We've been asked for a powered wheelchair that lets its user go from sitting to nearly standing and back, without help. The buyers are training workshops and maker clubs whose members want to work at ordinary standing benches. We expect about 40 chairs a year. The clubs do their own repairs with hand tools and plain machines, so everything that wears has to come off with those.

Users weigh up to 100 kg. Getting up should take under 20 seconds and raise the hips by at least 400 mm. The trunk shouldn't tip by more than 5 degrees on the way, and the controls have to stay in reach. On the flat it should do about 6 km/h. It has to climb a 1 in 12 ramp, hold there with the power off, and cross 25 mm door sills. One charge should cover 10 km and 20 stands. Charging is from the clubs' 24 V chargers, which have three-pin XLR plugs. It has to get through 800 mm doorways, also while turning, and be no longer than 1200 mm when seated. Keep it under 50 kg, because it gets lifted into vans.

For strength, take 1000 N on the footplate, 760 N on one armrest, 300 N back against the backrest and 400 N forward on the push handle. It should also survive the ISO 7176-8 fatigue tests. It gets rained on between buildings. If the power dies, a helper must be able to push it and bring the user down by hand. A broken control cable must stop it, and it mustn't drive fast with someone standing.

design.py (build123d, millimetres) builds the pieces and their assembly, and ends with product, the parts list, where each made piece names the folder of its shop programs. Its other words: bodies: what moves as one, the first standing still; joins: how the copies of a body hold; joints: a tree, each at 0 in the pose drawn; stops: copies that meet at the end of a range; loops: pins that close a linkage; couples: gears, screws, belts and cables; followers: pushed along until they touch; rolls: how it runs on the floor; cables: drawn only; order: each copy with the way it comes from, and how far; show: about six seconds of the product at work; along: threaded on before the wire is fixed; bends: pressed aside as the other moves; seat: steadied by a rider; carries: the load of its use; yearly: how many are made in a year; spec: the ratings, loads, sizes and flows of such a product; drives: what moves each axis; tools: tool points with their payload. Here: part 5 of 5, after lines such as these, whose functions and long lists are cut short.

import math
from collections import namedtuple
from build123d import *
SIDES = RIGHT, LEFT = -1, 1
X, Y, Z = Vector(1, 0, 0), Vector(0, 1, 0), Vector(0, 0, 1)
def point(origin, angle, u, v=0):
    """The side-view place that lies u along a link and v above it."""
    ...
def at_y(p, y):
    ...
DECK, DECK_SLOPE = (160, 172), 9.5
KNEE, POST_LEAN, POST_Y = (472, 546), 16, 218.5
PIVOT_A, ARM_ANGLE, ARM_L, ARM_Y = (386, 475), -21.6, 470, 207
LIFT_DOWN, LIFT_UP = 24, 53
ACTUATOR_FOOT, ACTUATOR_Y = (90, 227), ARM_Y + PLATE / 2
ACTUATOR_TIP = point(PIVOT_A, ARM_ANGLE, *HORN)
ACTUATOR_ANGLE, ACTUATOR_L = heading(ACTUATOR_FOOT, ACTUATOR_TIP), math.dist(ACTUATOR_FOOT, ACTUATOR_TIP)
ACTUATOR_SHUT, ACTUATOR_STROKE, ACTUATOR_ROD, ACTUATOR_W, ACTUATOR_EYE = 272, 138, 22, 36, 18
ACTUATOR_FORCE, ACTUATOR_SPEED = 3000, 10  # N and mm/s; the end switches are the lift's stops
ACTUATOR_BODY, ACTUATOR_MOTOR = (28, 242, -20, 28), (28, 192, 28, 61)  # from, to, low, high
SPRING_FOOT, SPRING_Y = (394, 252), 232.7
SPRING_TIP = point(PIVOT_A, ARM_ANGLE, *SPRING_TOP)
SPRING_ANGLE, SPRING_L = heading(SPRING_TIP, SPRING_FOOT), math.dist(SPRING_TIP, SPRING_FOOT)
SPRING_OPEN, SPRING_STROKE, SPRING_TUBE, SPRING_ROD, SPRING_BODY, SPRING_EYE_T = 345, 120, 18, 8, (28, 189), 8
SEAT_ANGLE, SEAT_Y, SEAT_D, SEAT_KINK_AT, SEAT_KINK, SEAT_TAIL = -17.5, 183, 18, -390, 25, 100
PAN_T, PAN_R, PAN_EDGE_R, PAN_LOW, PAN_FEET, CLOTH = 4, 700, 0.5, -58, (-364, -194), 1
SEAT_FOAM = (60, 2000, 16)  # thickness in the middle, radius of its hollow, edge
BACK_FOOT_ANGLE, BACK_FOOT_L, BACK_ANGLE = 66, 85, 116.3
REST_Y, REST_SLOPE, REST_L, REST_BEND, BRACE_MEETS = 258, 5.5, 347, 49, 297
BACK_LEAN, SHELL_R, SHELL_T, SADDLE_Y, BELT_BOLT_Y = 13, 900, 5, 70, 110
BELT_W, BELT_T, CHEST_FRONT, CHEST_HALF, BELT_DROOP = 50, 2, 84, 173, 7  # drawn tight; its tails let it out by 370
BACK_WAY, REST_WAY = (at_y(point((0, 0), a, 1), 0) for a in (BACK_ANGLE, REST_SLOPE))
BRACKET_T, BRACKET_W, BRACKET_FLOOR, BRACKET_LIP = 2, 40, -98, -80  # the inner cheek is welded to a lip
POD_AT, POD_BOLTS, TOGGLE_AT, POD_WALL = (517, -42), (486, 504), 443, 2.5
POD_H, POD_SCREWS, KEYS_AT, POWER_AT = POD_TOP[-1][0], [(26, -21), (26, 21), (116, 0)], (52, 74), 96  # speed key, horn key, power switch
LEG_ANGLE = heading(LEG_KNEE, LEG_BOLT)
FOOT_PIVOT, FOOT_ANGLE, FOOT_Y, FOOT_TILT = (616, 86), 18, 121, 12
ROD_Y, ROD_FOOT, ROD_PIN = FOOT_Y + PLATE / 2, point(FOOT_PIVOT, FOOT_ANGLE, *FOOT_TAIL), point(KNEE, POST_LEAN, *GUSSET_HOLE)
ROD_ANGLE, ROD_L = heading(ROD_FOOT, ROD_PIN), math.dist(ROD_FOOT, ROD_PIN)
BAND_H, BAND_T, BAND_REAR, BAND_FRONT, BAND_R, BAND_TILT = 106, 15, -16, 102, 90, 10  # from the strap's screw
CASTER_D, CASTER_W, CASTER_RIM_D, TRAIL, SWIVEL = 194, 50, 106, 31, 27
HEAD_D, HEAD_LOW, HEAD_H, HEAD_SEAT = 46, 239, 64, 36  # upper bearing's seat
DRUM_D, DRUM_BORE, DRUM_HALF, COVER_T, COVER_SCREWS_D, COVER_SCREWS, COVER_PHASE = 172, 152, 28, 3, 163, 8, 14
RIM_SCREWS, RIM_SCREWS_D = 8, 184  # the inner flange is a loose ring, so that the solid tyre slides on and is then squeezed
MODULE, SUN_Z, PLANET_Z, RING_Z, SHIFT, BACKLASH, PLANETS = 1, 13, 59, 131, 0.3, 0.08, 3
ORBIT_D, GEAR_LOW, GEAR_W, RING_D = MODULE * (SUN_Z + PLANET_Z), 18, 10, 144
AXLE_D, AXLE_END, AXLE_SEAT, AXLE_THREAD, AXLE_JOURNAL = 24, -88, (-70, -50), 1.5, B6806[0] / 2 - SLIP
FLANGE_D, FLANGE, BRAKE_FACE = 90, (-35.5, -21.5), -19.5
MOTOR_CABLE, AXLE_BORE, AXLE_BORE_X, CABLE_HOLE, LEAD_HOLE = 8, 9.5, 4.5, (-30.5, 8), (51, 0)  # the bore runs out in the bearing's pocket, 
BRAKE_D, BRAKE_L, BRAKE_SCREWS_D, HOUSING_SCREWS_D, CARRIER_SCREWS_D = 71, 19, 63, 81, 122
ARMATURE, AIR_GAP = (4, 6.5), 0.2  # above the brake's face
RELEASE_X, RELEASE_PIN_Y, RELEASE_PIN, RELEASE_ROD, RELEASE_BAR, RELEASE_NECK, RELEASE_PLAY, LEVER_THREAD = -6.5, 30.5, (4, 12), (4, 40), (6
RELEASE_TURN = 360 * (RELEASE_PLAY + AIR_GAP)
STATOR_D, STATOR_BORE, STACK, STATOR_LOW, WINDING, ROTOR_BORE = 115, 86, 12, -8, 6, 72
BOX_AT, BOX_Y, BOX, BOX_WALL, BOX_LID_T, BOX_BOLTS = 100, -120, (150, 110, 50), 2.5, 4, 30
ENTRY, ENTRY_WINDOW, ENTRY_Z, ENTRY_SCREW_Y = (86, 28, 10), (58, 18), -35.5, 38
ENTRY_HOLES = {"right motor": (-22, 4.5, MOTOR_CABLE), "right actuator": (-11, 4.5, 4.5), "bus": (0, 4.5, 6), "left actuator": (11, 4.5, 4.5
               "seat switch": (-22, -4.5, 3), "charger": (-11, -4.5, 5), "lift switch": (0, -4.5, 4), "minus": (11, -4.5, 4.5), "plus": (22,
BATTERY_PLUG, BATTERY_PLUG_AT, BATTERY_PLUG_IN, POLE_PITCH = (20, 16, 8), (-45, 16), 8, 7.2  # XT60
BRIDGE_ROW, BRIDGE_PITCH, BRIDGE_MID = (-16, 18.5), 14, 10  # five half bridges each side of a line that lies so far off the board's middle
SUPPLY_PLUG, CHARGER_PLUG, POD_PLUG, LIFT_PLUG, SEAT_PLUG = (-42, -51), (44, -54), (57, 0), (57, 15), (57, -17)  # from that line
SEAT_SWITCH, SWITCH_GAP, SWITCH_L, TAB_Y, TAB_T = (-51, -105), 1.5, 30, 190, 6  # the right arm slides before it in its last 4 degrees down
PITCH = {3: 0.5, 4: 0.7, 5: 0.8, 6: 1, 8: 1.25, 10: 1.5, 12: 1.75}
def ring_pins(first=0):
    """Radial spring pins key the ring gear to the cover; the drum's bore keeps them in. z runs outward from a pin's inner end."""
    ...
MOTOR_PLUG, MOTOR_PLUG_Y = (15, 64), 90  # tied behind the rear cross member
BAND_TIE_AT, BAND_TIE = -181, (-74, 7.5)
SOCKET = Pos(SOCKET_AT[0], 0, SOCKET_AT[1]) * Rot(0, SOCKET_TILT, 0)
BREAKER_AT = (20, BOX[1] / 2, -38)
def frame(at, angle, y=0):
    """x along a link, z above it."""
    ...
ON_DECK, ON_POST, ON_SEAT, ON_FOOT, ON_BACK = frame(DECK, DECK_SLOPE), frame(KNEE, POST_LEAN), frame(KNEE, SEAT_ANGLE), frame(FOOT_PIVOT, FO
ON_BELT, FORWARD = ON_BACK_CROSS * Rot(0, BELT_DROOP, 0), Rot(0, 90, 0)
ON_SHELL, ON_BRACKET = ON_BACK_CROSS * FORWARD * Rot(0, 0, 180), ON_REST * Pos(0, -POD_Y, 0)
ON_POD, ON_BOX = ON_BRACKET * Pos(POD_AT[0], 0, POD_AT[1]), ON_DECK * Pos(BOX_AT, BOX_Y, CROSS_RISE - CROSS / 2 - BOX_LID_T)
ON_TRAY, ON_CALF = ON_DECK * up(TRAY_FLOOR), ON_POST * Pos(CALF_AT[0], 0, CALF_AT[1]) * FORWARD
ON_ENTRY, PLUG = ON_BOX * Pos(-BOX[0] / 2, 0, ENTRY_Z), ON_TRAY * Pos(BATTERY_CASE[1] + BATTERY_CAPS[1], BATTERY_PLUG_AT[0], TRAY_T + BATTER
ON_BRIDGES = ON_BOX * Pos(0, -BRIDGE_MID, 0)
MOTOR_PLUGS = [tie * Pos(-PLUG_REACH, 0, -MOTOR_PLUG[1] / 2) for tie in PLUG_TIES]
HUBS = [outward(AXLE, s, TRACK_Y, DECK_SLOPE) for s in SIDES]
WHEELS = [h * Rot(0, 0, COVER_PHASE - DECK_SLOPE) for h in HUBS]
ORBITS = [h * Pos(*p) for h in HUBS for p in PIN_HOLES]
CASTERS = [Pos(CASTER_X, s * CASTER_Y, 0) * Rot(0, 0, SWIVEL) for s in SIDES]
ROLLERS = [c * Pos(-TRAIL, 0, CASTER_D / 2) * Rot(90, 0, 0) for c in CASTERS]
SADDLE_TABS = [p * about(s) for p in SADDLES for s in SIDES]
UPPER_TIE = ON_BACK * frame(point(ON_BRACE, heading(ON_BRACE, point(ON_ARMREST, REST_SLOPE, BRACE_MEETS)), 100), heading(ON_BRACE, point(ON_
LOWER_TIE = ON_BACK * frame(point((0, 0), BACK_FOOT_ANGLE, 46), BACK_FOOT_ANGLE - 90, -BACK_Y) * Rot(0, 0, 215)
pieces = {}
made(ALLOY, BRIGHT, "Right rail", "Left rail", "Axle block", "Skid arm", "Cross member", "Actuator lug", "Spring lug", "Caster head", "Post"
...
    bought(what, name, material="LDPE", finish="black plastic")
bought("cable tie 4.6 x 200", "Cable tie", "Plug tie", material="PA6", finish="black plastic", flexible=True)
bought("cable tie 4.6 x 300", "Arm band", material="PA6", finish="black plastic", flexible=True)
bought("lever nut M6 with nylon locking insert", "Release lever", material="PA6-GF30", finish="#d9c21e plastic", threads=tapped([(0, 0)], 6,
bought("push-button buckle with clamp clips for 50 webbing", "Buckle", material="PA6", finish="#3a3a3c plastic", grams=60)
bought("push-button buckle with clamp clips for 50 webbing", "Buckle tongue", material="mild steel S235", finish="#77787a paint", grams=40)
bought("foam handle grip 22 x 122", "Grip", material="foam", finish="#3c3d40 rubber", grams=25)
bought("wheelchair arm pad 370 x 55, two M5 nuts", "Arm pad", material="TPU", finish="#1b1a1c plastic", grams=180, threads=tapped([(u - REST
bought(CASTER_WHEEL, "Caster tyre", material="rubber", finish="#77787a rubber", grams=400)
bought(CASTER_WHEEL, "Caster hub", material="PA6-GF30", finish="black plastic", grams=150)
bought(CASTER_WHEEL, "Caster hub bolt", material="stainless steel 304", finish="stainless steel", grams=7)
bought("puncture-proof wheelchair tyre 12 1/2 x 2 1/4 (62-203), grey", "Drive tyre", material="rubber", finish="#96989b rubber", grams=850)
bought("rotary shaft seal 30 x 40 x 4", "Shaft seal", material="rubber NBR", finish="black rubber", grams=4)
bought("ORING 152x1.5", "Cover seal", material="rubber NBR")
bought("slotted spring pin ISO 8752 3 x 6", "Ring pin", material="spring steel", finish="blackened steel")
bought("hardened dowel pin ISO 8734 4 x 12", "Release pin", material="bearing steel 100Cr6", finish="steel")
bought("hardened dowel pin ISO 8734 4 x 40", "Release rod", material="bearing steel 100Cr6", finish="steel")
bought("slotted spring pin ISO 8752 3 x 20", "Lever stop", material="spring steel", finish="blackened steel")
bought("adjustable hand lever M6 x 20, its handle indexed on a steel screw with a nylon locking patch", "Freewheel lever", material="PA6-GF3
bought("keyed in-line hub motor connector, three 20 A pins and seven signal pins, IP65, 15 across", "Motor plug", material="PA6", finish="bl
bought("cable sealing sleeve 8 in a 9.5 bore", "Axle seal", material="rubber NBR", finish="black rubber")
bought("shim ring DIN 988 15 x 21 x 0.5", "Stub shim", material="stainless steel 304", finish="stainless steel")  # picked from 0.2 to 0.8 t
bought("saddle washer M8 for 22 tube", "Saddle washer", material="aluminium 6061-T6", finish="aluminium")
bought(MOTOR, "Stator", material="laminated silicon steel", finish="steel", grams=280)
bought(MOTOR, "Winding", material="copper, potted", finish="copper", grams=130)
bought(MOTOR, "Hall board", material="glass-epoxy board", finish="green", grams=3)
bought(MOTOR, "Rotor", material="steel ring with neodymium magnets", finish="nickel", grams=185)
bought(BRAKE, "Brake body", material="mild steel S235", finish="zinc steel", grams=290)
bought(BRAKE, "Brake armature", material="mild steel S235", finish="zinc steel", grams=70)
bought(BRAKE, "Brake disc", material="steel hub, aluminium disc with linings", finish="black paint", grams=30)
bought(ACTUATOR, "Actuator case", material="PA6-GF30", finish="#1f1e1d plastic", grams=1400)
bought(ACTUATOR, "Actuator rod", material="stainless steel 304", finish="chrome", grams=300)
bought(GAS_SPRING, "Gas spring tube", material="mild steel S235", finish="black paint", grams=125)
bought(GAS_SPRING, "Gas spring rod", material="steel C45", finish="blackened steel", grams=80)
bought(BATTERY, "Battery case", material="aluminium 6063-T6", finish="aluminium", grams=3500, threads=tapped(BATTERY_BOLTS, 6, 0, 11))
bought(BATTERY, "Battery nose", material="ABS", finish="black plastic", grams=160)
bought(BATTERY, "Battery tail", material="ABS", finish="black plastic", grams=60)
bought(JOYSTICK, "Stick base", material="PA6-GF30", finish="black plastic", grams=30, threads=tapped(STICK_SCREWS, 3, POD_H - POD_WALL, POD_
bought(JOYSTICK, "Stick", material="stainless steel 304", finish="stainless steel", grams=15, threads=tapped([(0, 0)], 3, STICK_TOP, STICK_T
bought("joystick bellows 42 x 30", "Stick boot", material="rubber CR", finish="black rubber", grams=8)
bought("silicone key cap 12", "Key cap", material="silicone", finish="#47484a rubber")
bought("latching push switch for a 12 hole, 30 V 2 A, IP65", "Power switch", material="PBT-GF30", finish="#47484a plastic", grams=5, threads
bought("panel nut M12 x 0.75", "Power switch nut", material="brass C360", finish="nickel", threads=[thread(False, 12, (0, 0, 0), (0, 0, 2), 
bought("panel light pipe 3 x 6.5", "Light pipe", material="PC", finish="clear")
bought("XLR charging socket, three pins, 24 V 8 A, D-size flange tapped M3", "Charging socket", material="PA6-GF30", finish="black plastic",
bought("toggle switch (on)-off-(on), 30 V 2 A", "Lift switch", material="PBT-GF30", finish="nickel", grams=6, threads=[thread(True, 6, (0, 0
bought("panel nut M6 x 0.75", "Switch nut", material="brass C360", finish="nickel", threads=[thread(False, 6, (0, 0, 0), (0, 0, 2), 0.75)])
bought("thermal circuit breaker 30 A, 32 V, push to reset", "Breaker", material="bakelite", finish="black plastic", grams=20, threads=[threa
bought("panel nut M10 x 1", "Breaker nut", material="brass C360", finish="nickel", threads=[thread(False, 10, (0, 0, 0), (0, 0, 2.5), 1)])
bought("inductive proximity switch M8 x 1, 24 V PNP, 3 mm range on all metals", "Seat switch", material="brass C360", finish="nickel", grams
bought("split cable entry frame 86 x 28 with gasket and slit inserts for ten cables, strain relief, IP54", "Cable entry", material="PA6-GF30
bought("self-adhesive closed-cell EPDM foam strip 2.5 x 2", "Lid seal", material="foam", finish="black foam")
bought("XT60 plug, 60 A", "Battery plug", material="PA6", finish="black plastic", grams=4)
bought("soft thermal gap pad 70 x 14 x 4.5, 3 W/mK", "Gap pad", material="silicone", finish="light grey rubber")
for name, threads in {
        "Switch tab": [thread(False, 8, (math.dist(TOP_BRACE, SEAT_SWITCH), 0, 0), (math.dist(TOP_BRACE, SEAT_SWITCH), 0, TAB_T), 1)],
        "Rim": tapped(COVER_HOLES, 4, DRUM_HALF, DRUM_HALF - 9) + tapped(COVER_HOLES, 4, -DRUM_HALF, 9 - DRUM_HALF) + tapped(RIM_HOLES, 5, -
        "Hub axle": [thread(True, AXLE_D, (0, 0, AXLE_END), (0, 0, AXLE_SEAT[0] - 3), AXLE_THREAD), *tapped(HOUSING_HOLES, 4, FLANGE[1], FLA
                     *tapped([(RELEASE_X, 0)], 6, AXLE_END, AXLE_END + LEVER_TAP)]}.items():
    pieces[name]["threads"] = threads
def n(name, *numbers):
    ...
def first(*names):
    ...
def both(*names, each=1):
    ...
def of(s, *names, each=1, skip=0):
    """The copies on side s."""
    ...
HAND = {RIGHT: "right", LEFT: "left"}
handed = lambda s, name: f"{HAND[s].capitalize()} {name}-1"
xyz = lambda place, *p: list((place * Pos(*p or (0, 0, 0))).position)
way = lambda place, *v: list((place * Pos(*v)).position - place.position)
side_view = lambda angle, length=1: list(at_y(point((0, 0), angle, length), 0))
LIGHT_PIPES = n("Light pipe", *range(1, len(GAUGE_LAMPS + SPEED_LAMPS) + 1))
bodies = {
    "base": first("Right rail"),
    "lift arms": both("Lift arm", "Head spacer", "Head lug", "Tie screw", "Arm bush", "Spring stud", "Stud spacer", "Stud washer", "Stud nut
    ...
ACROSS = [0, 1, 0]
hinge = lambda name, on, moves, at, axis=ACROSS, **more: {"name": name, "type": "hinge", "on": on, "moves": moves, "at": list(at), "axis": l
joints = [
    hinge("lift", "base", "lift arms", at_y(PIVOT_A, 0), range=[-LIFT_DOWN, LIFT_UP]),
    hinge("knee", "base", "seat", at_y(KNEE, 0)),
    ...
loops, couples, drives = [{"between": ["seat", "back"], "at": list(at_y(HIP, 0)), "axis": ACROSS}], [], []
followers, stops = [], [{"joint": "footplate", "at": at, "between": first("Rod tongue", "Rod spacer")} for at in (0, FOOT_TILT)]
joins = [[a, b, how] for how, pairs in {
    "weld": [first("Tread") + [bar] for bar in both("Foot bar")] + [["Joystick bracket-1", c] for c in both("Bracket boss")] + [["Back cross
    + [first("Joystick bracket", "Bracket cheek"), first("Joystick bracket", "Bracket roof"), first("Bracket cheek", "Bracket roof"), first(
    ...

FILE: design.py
for s in SIDES:
    hand, k = HAND[s], s > 0
    o = lambda name, skip=0: of(s, name, skip=skip)[0]
    two, three = (lambda name: of(s, name, each=2)), (lambda name: of(s, name, each=3))
    rail, leg, rest, brace, foot = (handed(s, name) for name in ("rail", "leg tube", "armrest tube", "armrest brace", "foot arm"))
    bodies.update({
        f"{hand} wheel": of(s, "Drive tyre", "Rim", "Rim ring", "Outer cover", "Inner cover", "Ring gear", "Shaft seal", "Axle bearing outer", "Stub bearing outer") + two("Cover seal") + three("Ring pin") + of(s, "Cover screw", each=2 * COVER_SCREWS) + of(s, "Rim screw", each=RIM_SCREWS),
        f"{hand} rotor": of(s, "Rotor", "Rotor hub", "Sun shaft", "Shaft key", "Brake disc") + two("Rotor bearing inner"),
        **{f"{hand} planet {i + 1}": [three("Planet")[i], three("Planet bearing outer")[i]] for i in range(PLANETS)},
        f"{hand} freewheel lever": of(s, "Freewheel lever"),
        f"{hand} brake release": of(s, "Brake armature", "Release bar", "Release rod") + two("Release pin"),
        f"{hand} fork": of(s, "Fork", "Crown plate", "Stem washer", "Stem bolt", "Stem collar", "Stem spacer", "Stem nut", "Caster spacer", "Caster axle", "Caster nut") + of(s, "Head bearing inner", "Caster bearing inner", "Caster collar", each=2),
        f"{hand} caster wheel": of(s, "Caster tyre", "Caster hub") + of(s, "Caster hub bolt", each=4) + two("Caster bearing outer"),
        f"{hand} actuator": of(s, "Actuator case", "Actuator pin", "Actuator nut"),
        f"{hand} actuator rod": [o("Actuator rod"), o("Actuator pin", 2), o("Actuator nut", 2)],
        f"{hand} spring tube": of(s, "Gas spring tube"),
        f"{hand} spring rod": of(s, "Gas spring rod"),
        f"{hand} foot rod": of(s, "Clevis", "Clevis pin", "Clevis nut", "Rod tube", "Rod tongue"),
    })
    joints += [
        hinge(f"{hand} drive", "base", f"{hand} wheel", xyz(HUBS[k])),
        hinge(f"{hand} motor", "base", f"{hand} rotor", xyz(HUBS[k])),
        *[hinge(f"{hand} planet {i + 1}", "base", f"{hand} planet {i + 1}", xyz(ORBITS[PLANETS * k + i], 0, 0, GEAR_LOW + GEAR_W / 2)) for i in range(PLANETS)],
        {"name": f"{hand} freewheel", "type": "screw", "on": "base", "moves": f"{hand} freewheel lever", "at": xyz(HUBS[k], RELEASE_X, 0, AXLE_END), "axis": [0, s, 0], "pitch": PITCH[6], "range": [0, RELEASE_TURN],
         "holds_by": of(s, "Freewheel lever", "Hub axle")},
        {"name": f"{hand} brake release", "type": "slide", "on": "base", "moves": f"{hand} brake release", "at": xyz(HUBS[k], 0, 0, BRAKE_FACE + ARMATURE[0]), "axis": [0, s, 0], "range": [0, AIR_GAP]},
        hinge(f"{hand} swivel", "base", f"{hand} fork", xyz(CASTERS[k], 0, 0, HEAD_LOW), Z, holds_by="load"),
        hinge(f"{hand} caster", f"{hand} fork", f"{hand} caster wheel", xyz(ROLLERS[k]), way(ROLLERS[k], 0, 0, -1)),
        hinge(f"{hand} actuator foot", "base", f"{hand} actuator", at_y(ACTUATOR_FOOT, s * ACTUATOR_Y)),
        {"name": f"{hand} actuator", "type": "slide", "on": f"{hand} actuator", "moves": f"{hand} actuator rod", "at": list(at_y(ACTUATOR_TIP, s * ACTUATOR_Y)), "axis": side_view(ACTUATOR_ANGLE),
         "range": [ACTUATOR_SHUT - ACTUATOR_L, ACTUATOR_SHUT + ACTUATOR_STROKE - ACTUATOR_L]},
        hinge(f"{hand} spring foot", "base", f"{hand} spring rod", at_y(SPRING_FOOT, s * SPRING_Y)),
        {"name": f"{hand} gas spring", "type": "slide", "on": f"{hand} spring rod", "moves": f"{hand} spring tube", "at": list(at_y(SPRING_TIP, s * SPRING_Y)), "axis": side_view(SPRING_ANGLE + 180),
         "range": [SPRING_OPEN - SPRING_STROKE - SPRING_L, SPRING_OPEN - SPRING_L]},
        hinge(f"{hand} rod foot", "footplate", f"{hand} foot rod", at_y(ROD_FOOT, s * ROD_Y)),
    ]
    loops += [
        {"between": [f"{hand} actuator rod", "lift arms"], "at": list(at_y(ACTUATOR_TIP, s * ACTUATOR_Y)), "axis": ACROSS},
        {"between": [f"{hand} spring tube", "lift arms"], "at": list(at_y(SPRING_TIP, s * SPRING_Y)), "axis": ACROSS},
        {"between": [f"{hand} foot rod", "base"], "type": "slot", "at": list(at_y(ROD_PIN, s * ROD_Y)), "axis": ACROSS, "along": side_view(ROD_ANGLE)},
    ]
    couples += [{"follows": f"{hand} planet {i + 1}", "drive": f"{hand} drive", "ratio": RING_Z / PLANET_Z, "between": [three("Planet")[i], o("Ring gear")]} for i in range(PLANETS)]
    couples += [{"follows": f"{hand} motor", "drive": f"{hand} planet 1", "ratio": -PLANET_Z / SUN_Z, "between": [o("Sun shaft"), three("Planet")[0]]}]
    followers += [{"joint": f"{hand} brake release", "between": of(s, "Release rod", "Freewheel lever"), "toward": -1}]
    stops += [{"joint": f"{hand} freewheel", "at": at, "between": [o("Freewheel lever"), pin]} for at, pin in zip((RELEASE_TURN, 0), two("Lever stop"))]
    stops += [{"joint": f"{hand} brake release", "at": at, "between": of(s, "Brake armature", part)} for at, part in ((0, "Brake disc"), (AIR_GAP, "Brake body"))]
    drives += [{"joint": f"{hand} drive", "by": of(s, "Stator", "Rotor"), "rated": 20, "peak": 28, "speed": 600, "brake": True}]  # the controller's 17 A keep the casters down
    joins += [[a, b, how] for how, pairs in {
        "weld": [(rail, o("Axle block")), of(s, "Axle block", "Skid arm"), (rail, o("Caster head")), (rail, o("Post")), (rail, o("Post packer")), of(s, "Post", "Post packer"), *[(rail, c) for c in two("Spring lug")], *[(o("Axle block"), c) for c in both("Cross member")], of(s, "Axle block", "Actuator lug"),
                 of(s, "Post", "Knee fitting"), of(s, "Post", "Leg spacer"), of(s, "Post", "Gusset"), (o("Post"), "Front brace-1"), (o("Gusset"), "Top brace-1"), (o("Hanger"), "Top brace-1"), (o("Hanger"), "Calf plate-1"),
                 (leg, o("Leg sleeve")), (leg, o("Foot boss")), (o("Leg sleeve"), "Leg cross tube-1"), of(s, "Leg sleeve", "Leg stay"), (o("Leg stay"), "Front brace-1"),
                 of(s, "Rod tube", "Clevis"), of(s, "Rod tube", "Rod tongue"), (o("Head lug"), "Arm tie-1"),
                 of(s, "Seat rail", "Knee sleeve"), of(s, "Knee sleeve", "Knee boss"), of(s, "Seat rail", "Hip eye"), *[(o(part), bow) for part in ("Seat rail", "Runner") for bow in first("Front bow", "Rear bow")],
                 *[(o("Back tube"), c) for c in (o("Clevis", 2), o("Hip lug"), "Back cross tube-1", rest, brace)], (rest, brace)],
        "glue": [of(s, "Splice", "Back tube"), (o("Splice"), "Push bar-1"), of(s, "Stator", "Motor housing"), of(s, "Rotor", "Rotor hub"), of(s, "Outer cover", "Ring gear")],
        "press": [of(s, "Caster head", "Head cap"), of(s, "Post", "Post plug"), (rest, o("Tube plug")), (o("Grip"), "Push bar-1"), (foot, o("Foot bush")), (foot, o("Clevis bush")), (o("Head lug"), o("Clevis bush", 2)),
                  of(s, "Lift arm", "Arm bush"), (o("Lift arm"), o("Actuator bush", 2)), of(s, "Actuator lug", "Actuator bush"), *[(o("Knee boss"), c) for c in two("Knee bush")], *[(o("Hip eye"), c) for c in two("Hip disc")],
                  *[(o("Caster head"), c) for c in two("Head bearing outer")], *[(o("Caster hub"), c) for c in two("Caster bearing outer")],
                  of(s, "Rim", "Drive tyre"), of(s, "Outer cover", "Stub bearing outer"), of(s, "Inner cover", "Axle bearing outer"), of(s, "Inner cover", "Shaft seal"),
                  of(s, "Hub axle", "Axle seal"), *[(o("Hub axle"), c) for c in two("Lever stop")], *zip(of(s, "Hub axle", "Carrier"), two("Rotor bearing outer")), (o("Sun shaft"), two("Rotor bearing inner")[1]),
                  of(s, "Sun shaft", "Rotor hub"), *[(o("Carrier"), c) for c in three("Planet pin")], *zip(three("Planet"), three("Planet bearing outer"))],
    }.items() for a, b in pairs]
LIFT_TORQUE = round(2 * ACTUATOR_FORCE * ACTUATOR_STROKE / 1000 / math.radians(LIFT_DOWN + LIFT_UP) // 50) * 50
drives += [{"joint": "lift", "by": first("Actuator case", "Actuator rod"), "rated": LIFT_TORQUE, "peak": LIFT_TORQUE, "speed": round((LIFT_DOWN + LIFT_UP) * ACTUATOR_SPEED / ACTUATOR_STROKE, 1), "brake": True}]


def put(copies, come=None, travel=60, **more):
    return {"put": copies if isinstance(copies, list) else [copies], **({"from": list(come), "travel": travel} if come is not None else {}), **more}


def group(name, *steps):
    return {"group": name, "steps": list(steps)}


def across(s, copies, travel=60):
    return put(copies, (0, s, 0), travel)

def hub_steps(s):
    hand, radial, sideways = HAND[s], side_view(DECK_SLOPE), way(HUBS[s > 0], 0, 1, 0)
    ring = lambda name, i, count: [of(s, f"{name} bearing {part}", each=count)[i] for part in ("inner", "outer")]
    screws = of(s, "Cover screw", each=2 * COVER_SCREWS)
    return [
        group(f"{hand} rotor ring", put(of(s, "Rotor hub")), across(-s, of(s, "Rotor"))),
        group(f"{hand} rotor", put(of(s, "Carrier")), across(s, of(s, "Planet pin", each=3)), across(s, ring("Rotor", 1, 2)), across(s, of(s, "Sun shaft")), put(of(s, "Shaft key"), radial, 20), across(-s, f"@{hand} rotor ring")),
        *[group(f"{hand} planet {i + 1}", put(of(s, "Planet", each=3)[i]), across(s, ring("Planet", i, 3))) for i in range(PLANETS)],
        group(f"{hand} inner cover", put(of(s, "Inner cover")), across(s, ring("Axle", 0, 1)), across(-s, of(s, "Shaft seal")), across(s, of(s, "Cover seal", each=2)[0])),
        group(f"{hand} outer cover", put(of(s, "Outer cover")), across(-s, of(s, "Ring gear")), across(-s, ring("Stub", 0, 1)), across(-s, of(s, "Cover seal", each=2)[1]),
              *[put(pin, way(WHEELS[s > 0] * place, 0, 0, 1), 20) for pin, place in zip(of(s, "Ring pin", each=3), ring_pins())]),
        group(f"{hand} rim", put(of(s, "Rim")), across(-s, of(s, "Drive tyre"), 70), across(-s, of(s, "Rim ring")), across(-s, of(s, "Rim screw", each=RIM_SCREWS))),
        group(f"{hand} hub", put(of(s, "Hub axle")), put(of(s, "Release bar"), sideways, 90), across(s, of(s, "Release pin", each=2)), across(s, ring("Rotor", 0, 2)), across(s, of(s, "Motor housing")), across(s, of(s, "Housing screw", each=6)),
              across(s, of(s, "Brake body", "Brake armature", "Brake disc")), across(s, of(s, "Brake screw", each=3)),
              across(s, of(s, "Stator", "Hall board") + of(s, "Winding", each=2)), across(s, f"@{hand} rotor"), across(s, of(s, "Carrier screw", each=6)), *[across(s, f"@{hand} planet {i + 1}") for i in range(PLANETS)],
              across(s, of(s, "Planet shim", "Lid pillar", each=3)), across(s, of(s, "Carrier lid")), across(s, of(s, "Lid screw", each=3)), across(s, of(s, "Stub shim")), across(-s, f"@{hand} inner cover", 80), across(s, f"@{hand} rim", 90), across(-s, screws[COVER_SCREWS:]),
              across(s, f"@{hand} outer cover"), across(s, screws[:COVER_SCREWS]), put(of(s, "Axle key"), sideways, 20), across(-s, of(s, "Axle seal"), 20)),
        across(s, f"@{hand} hub"), across(-s, of(s, "Axle washer"), 30), across(-s, of(s, "Axle nut"), 30), across(-s, of(s, "Release rod")), across(-s, of(s, "Freewheel lever"), 30), across(-s, of(s, "Lever stop", each=2), 30), put(of(s, "Motor plug"), -Z, 30)]


def caster_steps(s):
    hand, near, far = HAND[s], way(ROLLERS[0], 0, 0, 1), way(ROLLERS[0], 0, 0, -1)
    ring = lambda name, i: [of(s, f"{name} bearing {part}", each=2)[i] for part in ("inner", "outer")]
    return [
        put(ring("Head", 0), -Z), put(of(s, "Stem spacer"), Z, 70), put(ring("Head", 1), Z),
        group(f"{hand} fork", put(of(s, "Fork")), put(of(s, "Crown plate"), -Z, 160), put(of(s, "Stem bolt"), -Z, 160), put(of(s, "Stem washer"), Z, 90), put(of(s, "Stem collar"), Z, 90)),
        put(f"@{hand} fork", -Z, 90), put(of(s, "Stem nut"), Z), put(of(s, "Head cap"), Z),
        group(f"{hand} caster wheel", put(of(s, "Caster hub", "Caster tyre") + of(s, "Caster hub bolt", each=4)), put(ring("Caster", 1), far), put(of(s, "Caster spacer"), near), put(ring("Caster", 0), near),
              put(of(s, "Caster collar", each=2)[0], near), put(of(s, "Caster collar", each=2)[1], far)),
        put(f"@{hand} caster wheel", -Z, 120), put(of(s, "Caster axle"), near, 90), put(of(s, "Caster nut"), far, 30)]


def each_side(steps):
    return [step for s in SIDES for step in steps(s)]


AHEAD, DECK_UP, POST_UP, POST_AHEAD = side_view(DECK_SLOPE), side_view(DECK_SLOPE + 90), side_view(POST_LEAN + 90), side_view(POST_LEAN)
SEAT_AHEAD, SEAT_UP, REST_UP, PAD_AHEAD, FOOT_UP = side_view(SEAT_ANGLE), side_view(SEAT_ANGLE + 90), side_view(REST_SLOPE + 90), side_view(BACK_LEAN), side_view(FOOT_ANGLE + 90)
BELT_AHEAD = side_view(BACK_LEAN - BELT_DROOP)
back = lambda v: [-c for c in v]
order = [
    # the base is welded first
    put(both("Cross member")),
    *each_side(lambda s: [across(s, of(s, "Axle block")), put(of(s, "Skid arm"), -X), put(of(s, "Actuator lug"), DECK_UP), put(handed(s, "rail"), AHEAD), put(of(s, "Caster head"), Z, 80), *[put(c, DECK_UP) for c in of(s, "Spring lug", each=2)],
                          across(-s, of(s, "Post")), put(of(s, "Post packer"), side_view(DECK_SLOPE), 30), across(-s, of(s, "Leg spacer")), put(of(s, "Knee fitting"), POST_UP), put(of(s, "Gusset"), back(POST_AHEAD))]),
    group("calf frame", put("Top brace-1"), *[across(s, of(s, "Hanger"), 130) for s in SIDES], across(RIGHT, "Switch tab-1"), put("Calf plate-1", POST_AHEAD)),
    put("@calf frame", back(POST_AHEAD), 150),
    group("leg frame", put(first("Leg cross tube", "Front brace")), *each_side(lambda s: [across(s, of(s, "Leg sleeve")), across(s, of(s, "Leg stay"), 90), across(s, handed(s, "leg tube")), across(-s, of(s, "Foot boss"))])),
    put("@leg frame", POST_AHEAD, 200),
    *each_side(lambda s: [put(of(s, "Saddle washer"), side_view(LEG_ANGLE), 95), across(s, of(s, "Leg bolt"), 90), across(-s, of(s, "Dome nut")), put(of(s, "Post plug"), back(POST_UP), 30), across(s, of(s, "Actuator bush")),
                          across(s, of(s, "Skid")), across(s, of(s, "Skid screw")), across(-s, of(s, "Skid nut"))]),
    across(LEFT, "Seat switch-1", 30), across(LEFT, "Seat switch nut-1", 20), put("Calf pad-1", POST_AHEAD), put("Calf cover-1", POST_AHEAD),
    *each_side(caster_steps),
    # power
    group("controller tub", put("Controller box-1"), put(both("Box insert", each=2), DECK_UP), put(both("Entry insert"), back(AHEAD)), put("Lid seal-1", DECK_UP), across(RIGHT, "Breaker-1", 22), across(LEFT, "Breaker nut-1")),
    group("controller", put("Controller lid-1"), put(both("Gap pad") + both("Board spacer", each=2), back(DECK_UP)), put("Drive board-1", back(DECK_UP)), put(both("Board screw", each=2), back(DECK_UP)), put("@controller tub", back(DECK_UP)), put(both("Box screw", each=2), DECK_UP)),
    put("@controller", back(DECK_UP)), put(both("Controller bolt"), DECK_UP), put(both("Controller nut"), back(DECK_UP), 30), put("Cable entry-1", back(AHEAD), 20), put(both("Entry screw"), back(AHEAD), 30),
    put("Battery tray-1", DECK_UP), put(first("Battery case", "Battery nose", "Battery tail"), DECK_UP), put(both("Battery screw", each=2), back(DECK_UP)), put("Battery plug-1", AHEAD, 20),
    # footplate
    *[group(f"{HAND[s]} foot rod", put(of(s, "Rod tube")), put(of(s, "Clevis"), side_view(ROD_ANGLE + 180)), put(of(s, "Rod tongue"), side_view(ROD_ANGLE)), across(-s, of(s, "Rod spacer"))) for s in SIDES],
    group("footplate", put(both("Foot bar")), put("Tread-1", FOOT_UP), *each_side(lambda s: [across(s, handed(s, "foot arm")), across(s, of(s, "Foot bar screw", each=4)), across(s, of(s, "Foot bush", "Clevis bush"))])),
    put("@footplate", back(FOOT_UP), 100),
    *each_side(lambda s: [put(of(s, "Foot shim"), back(FOOT_UP), 40), across(-s, of(s, "Foot pin")), across(s, of(s, "Foot washer"), 15), across(s, of(s, "Foot nut"), 15), put(f"@{HAND[s]} foot rod", side_view(ROD_ANGLE + 75), 45), across(s, of(s, "Clevis pin")), across(-s, of(s, "Clevis nut")), across(s, of(s, "Rod pin"), 40),
                          across(-s, of(s, "Rod washer"), 20), across(-s, of(s, "Rod nut"), 20)]),
    # lift
    group("lift arms", put("Arm tie-1"), *[across(s, of(s, "Head lug")) for s in SIDES],
          *each_side(lambda s: [across(s, of(s, "Clevis bush", skip=2)), across(s, of(s, "Head spacer")), across(s, of(s, "Lift arm")), across(s, of(s, "Tie screw")), across(-s, of(s, "Head screw", each=3)),
                                across(s, of(s, "Arm bush") + of(s, "Actuator bush", skip=2)), across(-s, of(s, "Arm sleeve"))])),
    put("@lift arms", -X, 120),
    *each_side(lambda s: [across(s, of(s, "Arm pin")), across(-s, of(s, "Arm washer")), across(-s, of(s, "Arm nut"))]),
    group("seat cushion", put("Seat pan-1"), put(both("Pan foot", each=2), back(SEAT_UP)), put(both("Pan insert", each=2), back(SEAT_UP)), put("Seat pad-1", SEAT_UP), put("Seat cover-1", SEAT_UP, 90)),
    group("seat", put(both("Runner")), put("Front bow-1", SEAT_AHEAD), put("Rear bow-1", back(SEAT_AHEAD)),
          *each_side(lambda s: [put(of(s, "Seat rail"), SEAT_UP), put(of(s, "Knee sleeve"), SEAT_AHEAD), put(of(s, "Knee boss"), SEAT_AHEAD), put(of(s, "Hip eye"), side_view(SEAT_ANGLE - SEAT_KINK + 180))]),
          *each_side(lambda s: [across(s * hand, [of(s, name, each=2)[i] for name in ("Knee bush", "Hip disc")]) for i, hand in enumerate((1, -1))]),
          put("@seat cushion", SEAT_UP, 100), put(both("Pan screw", each=2), back(SEAT_UP))),
    put("@seat", POST_UP, 100),
    *each_side(lambda s: [put(of(s, "Knee shim"), POST_UP), across(-s, of(s, "Knee pin sleeve")), across(-s, of(s, "Knee pin"), 70), across(s, of(s, "Knee washer")), across(s, of(s, "Knee nut")), put(of(s, "Knee cap"), POST_UP), put(of(s, "Knee cap screw"), POST_UP)]),
    group("push bar", put("Push bar-1"), *[put(c, along="Push bar-1") for c in both("Grip")]),
    group("back cushion", put("Back shell-1"), put(both("Back saddle"), back(PAD_AHEAD)), put(both("Saddle insert", each=2), back(PAD_AHEAD)), put("Back pad-1", PAD_AHEAD), put("Back cover-1", PAD_AHEAD, 80)),
    *[group(f"{HAND[s]} chest strap", put(clip), put(of(s, "Chest strap"), in_place="threaded"), put(of(s, "Strap anchor", skip=2), way(ON_BELT, 0, 0, 1))) for s, clip in zip(SIDES, ("Buckle-2", "Buckle tongue-2"))],
    group("bracket", put("Joystick bracket-1"), across(LEFT, both("Bracket boss")), put("Bracket cheek-1", REST_UP), put("Bracket roof-1", REST_UP)),
    group("back", put("Back cross tube-1"), *[put(tab, way(place, 1, 0, 0)) for tab, place in zip(both("Saddle tab", each=2), SADDLE_TABS)],
          *each_side(lambda s: [across(s, of(s, "Back tube")), put(of(s, "Clevis", skip=2), side_view(BACK_FOOT_ANGLE + 180)), put(of(s, "Hip lug"), X), across(s, handed(s, "armrest brace")), put(handed(s, "armrest tube"), path=[list(BACK_WAY * 25), [0, 60 * s, 0]])]),
          put(both("Splice"), BACK_WAY), put("@push bar", BACK_WAY), put(both("Tube plug"), REST_WAY), *[put(f"@{HAND[s]} chest strap", BELT_AHEAD) for s in SIDES], put(n("Strap screw", 3, 4), BELT_AHEAD, 40), put(n("Strap nut", 3, 4), back(BELT_AHEAD)),
          put("@back cushion", PAD_AHEAD, 80, aside={c: [0, s * (CHEST_HALF + 25), 0] for s, clip in zip(SIDES, ("Buckle-2", "Buckle tongue-2")) for c in (*of(s, "Chest strap"), clip)}), put(both("Saddle screw", each=2), back(PAD_AHEAD)),
          put(both("Pad spacer", each=2), REST_UP), put(both("Arm pad"), REST_UP), put(both("Pad screw", each=2), back(REST_UP), 40),
          put("@bracket", back(REST_UP), 130), across(LEFT, both("Bracket screw"))),
    put("@back", side_view(BACK_FOOT_ANGLE + 15), 80),
    *each_side(lambda s: [across(s, of(s, "Clevis pin", skip=2)), across(-s, of(s, "Release lever")), put(of(s, "Hip shim"), X, 40), across(-s, of(s, "Hip pin"), 30),
                          across(s, of(s, "Outer hip screw")), across(-s, of(s, "Hip washer"), 12), across(-s, of(s, "Inner hip screw"), 12)]),
    *[group(f"{HAND[s]} gas spring", put(of(s, "Gas spring tube", "Gas spring rod")), across(-s, of(s, "Stud spacer"))) for s in SIDES],
    *each_side(lambda s: [put(of(s, "Actuator case", "Actuator rod"), side_view(ACTUATOR_ANGLE + 112), 45), across(s, of(s, "Actuator pin", skip=2)), across(s, of(s, "Actuator pin")), across(-s, of(s, "Actuator nut") + of(s, "Actuator nut", skip=2), 20),
                          put(f"@{HAND[s]} gas spring", path=[side_view(SPRING_ANGLE + 180, 25), [0, 60 * s, 0]]), across(s, of(s, "Spring pin", "Spring stud")),
                          across(-s, of(s, "Spring nut", "Stud washer")), across(-s, of(s, "Stud nut"))]),
    *each_side(hub_steps),
    # knee band and joystick
    *[group(f"{size.lower()} strap", put(f"{size} knee strap-1"), across(-s, clip, 45), put(of(s, "Strap anchor"), side_view(BAND_TILT + 90))) for s, size, clip in zip(SIDES, ("Long", "Short"), first("Buckle tongue", "Buckle"))],
    group("knee band", put("Knee band-1"), *[put(strap, side_view(BAND_TILT), 130) for strap in ("@long strap", "@short strap")]),
    put("@knee band", POST_AHEAD, 130), *each_side(lambda s: [across(-s, of(s, "Strap screw")), across(s, of(s, "Strap nut"), 12)]),
    put("Lift switch-1", path=[side_view(REST_SLOPE + 90, 30), side_view(REST_SLOPE, 70)]), put("Switch nut-1", back(REST_UP)),
    group("pod bottom", put("Pod bottom-1"), put(both("Pod insert"), back(REST_UP)), put("Charging socket-1", way(ON_POD * SOCKET, 0, 0, -1)), put(both("Socket screw"), way(ON_POD * SOCKET, 0, 0, 1))),
    group("pod", put("Pod top-1"), put(LIGHT_PIPES + first("Power switch"), REST_UP), put("Power switch nut-1", back(REST_UP)), put(both("Key cap"), back(REST_UP)),
          put("Key board-1", back(REST_UP)), put(both("Key board screw", each=2), back(REST_UP)), put(first("Stick base", "Stick"), back(REST_UP), 90), put(both("Stick screw", each=2), REST_UP),
          put("Stick boot-1", REST_UP), put("Cradle-1", REST_UP), put("Cradle screw-1", REST_UP), put("@pod bottom", back(REST_UP)), put(n("Pod screw", 1, 2, 3), back(REST_UP))),
    put("@pod", REST_WAY), put(both("Pod bolt"), back(REST_UP)),
    put(both("Cable tie", "Plug tie") + ["Arm band-1"], in_place="tied"),
]

# Supply: 24 V from the battery (30 A) through the breaker to the drive board, and there through a 35 A relay to the ten half bridges.
# Switched rail: 24 V (1.5 A fuse) up the bus cable, through the pod's latching power switch and back. It feeds the relay's coil, the brakes' coils, the seat switch,
#   the bridges' precharge and the 3.3 V regulator (0.5 A) for both boards. Switched off, the chair draws nothing.
# Stop: the power switch, or a broken bus cable, takes that rail away: the relay opens and the brakes close, whatever the processors do.
#   Each processor can also stop the chair alone: the pod's drops the enable line of the bridges and the brakes, the drive's drops the relay and the brakes.
# Wheel motors: three half bridges each (12 A running, limited to 17 A); 6 km/h forward, 3 in reverse, creep speed when the seat switch is open.
#   One 8 mm cable through each axle has 3 x 1.5 mm2 for the phases and 7 x 0.25 for the Hall sensors and the brake coil (0.33 A, two low-side switches in series).
# Braking charges the pack. Charging ends at 4.1 V a cell, which leaves room for 100 m of descent; at 29.4 V the bridges short the windings and the brakes close.
# Actuators: two half bridges each (4.2 A, cut off at 7.5 A by their current sensing); their end switches are inside them, their Hall pulses come back in the same cable.
# Pod: the stick and the speed and horn keys go to the key board, with five lamps for the charge (they flash a fault), three for the speed, and the horn;
#   it talks to the drive board by the bus cable. The charging socket and the lift switch have a cable each.
# Charging: through a 10 A fuse on the drive board, ahead of the relay; the socket's third pin tells the key board, which then won't drive.
#   The board's cut-off at 4.1 V a cell runs on the charger's power, for the switched rail may be dead.
# Without power: the freewheel levers open the brakes, and a hex key winds the actuators down, turn about. Before it drives, the controller nudges each motor against its brake, and refuses if it turns.
ON_ARM = frame(PIVOT_A, ARM_ANGLE)


def cable(d, *runs, finish="black rubber"):
    """Each run is a body, a place and the points in it."""
    return {"d": d, "finish": finish, "through": [[body, xyz(place, *p)] for body, place, *points in runs for p in points]}


def to_controller(name, runs, inside, **more):
    y, z, d = ENTRY_HOLES[name]
    return cable(d, *runs, ("base", ON_ENTRY, *[(x, y, z) for x in (-ENTRY[2] - 16, -ENTRY[2], 0, 14)]), ("base", ON_BRIDGES, *inside), **more)


def control_cable(name, a, b, start, end):
    """From the bracket down to the controller; a and b place it in the bundle."""
    return to_controller(name, [*start, ("back", ON_BRACKET, (400, b, -66 + a), (300, b, -53 + a), (220, 3 + b, -53 + a)), ("back", UPPER_TIE, (19 + a, b, 25), (19 + a, b, 0), (20 + a, b + 3, -30)),
                 ("back", ON_BACK, (38 + a, -232 + b, 112), (16 + a, -217 + b, 76)), ("back", LOWER_TIE, (19 + b, a, 8), (19 + b, a, -6)), ("back", ON_BACK, (-12 + a, -190 + b, 30), (6 + a, -166 + b, 20)),
                 ("lift arms", ON_ARM, (-425, -176 + b, 2 + a), (-385, -197 + b, -16 + a), (-300, -200.5 + b, -30 + a), (BAND_TIE_AT, -200.5 + b, -33 + a), (-140, -185 + b, -55 + a), (-105, -165 + b, -85 + a)),
                 ("base", ON_DECK, (120 + a, -150 + b, 160), (80, -130 + b, 158 + 2 * a), (20, -122 + b, 186 + 3 * a), (-35 + 2 * a, -125 + b, 160 + a), (-62 + a, -128 + b, 100), (-65 + a, -124 + b, 40), (-55 + a, BOX_Y + b, -20))], end)


def motor_cable(s):
    plug = MOTOR_PLUGS[s > 0]
    return to_controller(f"{HAND[s]} motor", [("base", HUBS[s > 0], *[(AXLE_BORE_X, 0, z) for z in (-42, -64, AXLE_END, AXLE_END - 8)]), ("base", plug, *[(0, 0, k * MOTOR_PLUG[1] / 2) for k in range(3)]),
                                              ("base", ON_DECK, (-128, s * 36, 3), (-116, s * 22, -20), *([(-92, -10, -42), (-50, -76, -44)] if s > 0 else [(-92, -36, -26), (-66, -84, -34), (-36, -130, -36)]))], [(-45, s * 24 + BRIDGE_MID / 2, -31), (-33, s * 30, -24), (-30, s * 31.4, -10)])

def motor_core(hub, d, outer, y):
    """Out of the sheath, the cores turn singly into the cross hole and up to the winding; they are potted there in silicone."""
    first, second = (AXLE_BORE_X + 8, CABLE_HOLE[0] - 8), (LEAD_HOLE[0] - 7.5, CABLE_HOLE[0] + 10)
    bends = [point(first, a, 8 + 2.4 * outer) for a in (180, 135, 90)] + [point(second, a, 10 - 2.4 * outer) for a in (270, 315, 360)]
    return cable(d, ("base", hub, *[(x, y, z) for x, z in [(bends[0][0], -42), *bends, (bends[-1][0], STATOR_LOW - WINDING)]]))


def actuator_cable(s):
    case = frame(ACTUATOR_FOOT, ACTUATOR_ANGLE, s * ACTUATOR_Y)
    return to_controller(f"{HAND[s]} actuator", [(f"{HAND[s]} actuator", case, (ACTUATOR_MOTOR[0], 0, 46), (8, -4 * s, 46)), ("base", ON_DECK, (-75, s * 170, 90), (-70, s * 150, 40), (-68, s * 135, -8), (-45, s * 30 + BOX_Y + 25, -30))],
                         [(-30, s * 14 + BRIDGE_MID / 2, -30), (-5, s * 21, -27), (4, s * 29, -20), (5, s * 30, -10)])


def battery_lead(name, s, inside, **more):
    y = s * POLE_PITCH / 2
    return to_controller(name, [("base", PLUG, (-BATTERY_PLUG_IN, y, 0), (0, y, 0), (BATTERY_PLUG[0] - BATTERY_PLUG_IN + 4, y, 0)),
                                ("base", ON_TRAY, (218, y - 38, 14), (235 - y, y - 10, -5), (205, -25 - y, -35), (60, -35 - y, -45), (-20, -60 - y, -66))], inside, **more)


cables = [
    control_cable("bus", 3, -1, [("back", ON_POD, (70, 0, 8), (30, 0, -14), (-10, 0, -25), (-40, 0, -25))], [(20, 0, -28), (50, 0, -24), (POD_PLUG[0], -POD_PLUG[1], -9)]),
    control_cable("charger", -3, -2, [("back", ON_POD * SOCKET, (0, 0, -22)), ("back", ON_POD, (52, -1, -16), (30, -2, -28), (-10, -2, -31), (-40, -2, -29))], [(20, 0, -31), (42, 22, -31), (45, 48, -27), (CHARGER_PLUG[0], -CHARGER_PLUG[1], -10)]),
    control_cable("lift switch", -1, 3, [("back", ON_BRACKET, (TOGGLE_AT, 0, BRACKET_FLOOR + 17), (TOGGLE_AT - 15, 3, BRACKET_FLOOR + 28))], [(20, 5, -33), (50, -8, -26), (LIFT_PLUG[0], -LIFT_PLUG[1], -9)]),
    cable(2.5, ("back", ON_POD, (14, 0, 8), (30, 0, 7), (48, 0, 11))),
    cable(1.5, ("back", ON_POD * SOCKET, (0, -3, -22)), ("back", ON_POD, (70, -12, -4), (72, -23, 10))),
    cable(3, ("back", ON_POD, (POWER_AT, 0, POD_H - 20), (POWER_AT - 5, -3, -4), (82, -8, -2), (80, -10, 10))),
    *[motor_cable(s) for s in SIDES], *[actuator_cable(s) for s in SIDES],
    *[motor_core(hub, 2.4, outer, y) for hub in HUBS for outer in (0, 1) for y in (-1.25, 1.25)],  # three phases, and the thin cores in a sleeve
    *[cable(1.5, ("base", hub, (BRAKE_D / 2, -3, -11.5), (40, -3, -14), (45, -2, -16), (LEAD_HOLE[0] - 2.5, -1, -20)), finish="red rubber") for hub in HUBS],
    battery_lead("plus", LEFT, [(-20, 38, -40), (BREAKER_AT[0] - 14.5, 40, -39)], finish="red rubber"),
    battery_lead("minus", RIGHT, [(-50, 32, -41), (-44, 50, -33), (SUPPLY_PLUG[0], POLE_PITCH / 2 - SUPPLY_PLUG[1], -10)]),
    *[cable(2.5, ("base", ON_BRIDGES, *start, (x - 8, s * 32, -22), (x, s * 35, -9))) for s in SIDES for x, *start in ((26, (-30, s * 31.4, -11), (-20, s * 34, -26), (0, s * 36, -28)), (44, (5, s * 30, -11), (14, s * 30, -27), (26, s * 30, -30)))],
    cable(4.5, ("base", ON_BRIDGES, (BREAKER_AT[0] - 14.5, 54, -39), (-20, 52, -40), (-38, 48, -32), (SUPPLY_PLUG[0], -POLE_PITCH / 2 - SUPPLY_PLUG[1], -10)), finish="red rubber"),
    to_controller("seat switch", [("base", ON_POST, (SEAT_SWITCH[0], SWITCH_L + SWITCH_GAP - ARM_Y, SEAT_SWITCH[1]), (-51, -162, -108), (-46, -164, -132), (-30, -188, -175), (-18, -194, -250), (-30, -196, -300)), ("base", ON_DECK, (330, -200, 10), (200, -192, 5), (40, -182, 5), (10, -180, -15), (-14, -166, -36))],
                  [(20, -12, -36), (52, 6, -28), (SEAT_PLUG[0], -SEAT_PLUG[1], -9)]),
]

product = {
    "name": "Powered standing wheelchair",
    "yearly": 40,
    "pieces": pieces, "bodies": bodies, "joins": joins, "joints": joints, "loops": loops, "couples": couples, "followers": followers, "stops": stops, "drives": drives, "cables": cables, "order": order,
    "bends": [first("Stick boot", "Stick"), first("Stick boot", "Cradle")],
    "rolls": {"along": [1, 0, 0], "wheels": [[f"{HAND[s]} drive", of(s, "Drive tyre")[0]] for s in SIDES] + [[f"{HAND[s]} caster", of(s, "Caster tyre")[0]] for s in SIDES]},
    "tools": [{"on": "Seat cover-1", "at": xyz(ON_SEAT, -300, 0, PAN_LOW + PAN_T + SEAT_FOAM[0]), "payload_kg": 100}],
    "carries": [{"on": ["Seat pad-1"], "newtons": 1000}],
    "seat": "Seat pad-1",
    "show": [{"move": {"lift": -LIFT_DOWN, "right swivel": -SWIVEL, "left swivel": -SWIVEL}, "seconds": 1.2}, {"move": {"roll": 500, "joystick.tilt": 12}, "seconds": 1.8}, {"move": {"lift": LIFT_UP, "joystick.tilt": 0}, "seconds": 2.5},
             {"move": {"lift": 0}, "seconds": 1.3}],
    "spec": {"grams": 43000, "volts": 24, "watts": 500,
             "loads": [{"on": "Tread-1", "newtons": 1000}, {"on": "Arm pad-1", "newtons": 760}, {"on": "Back pad-1", "newtons": 300, "way": [-1, 0, 0]}, {"on": "Push bar-1", "newtons": 400, "way": [1, 0, 0]}]},
}
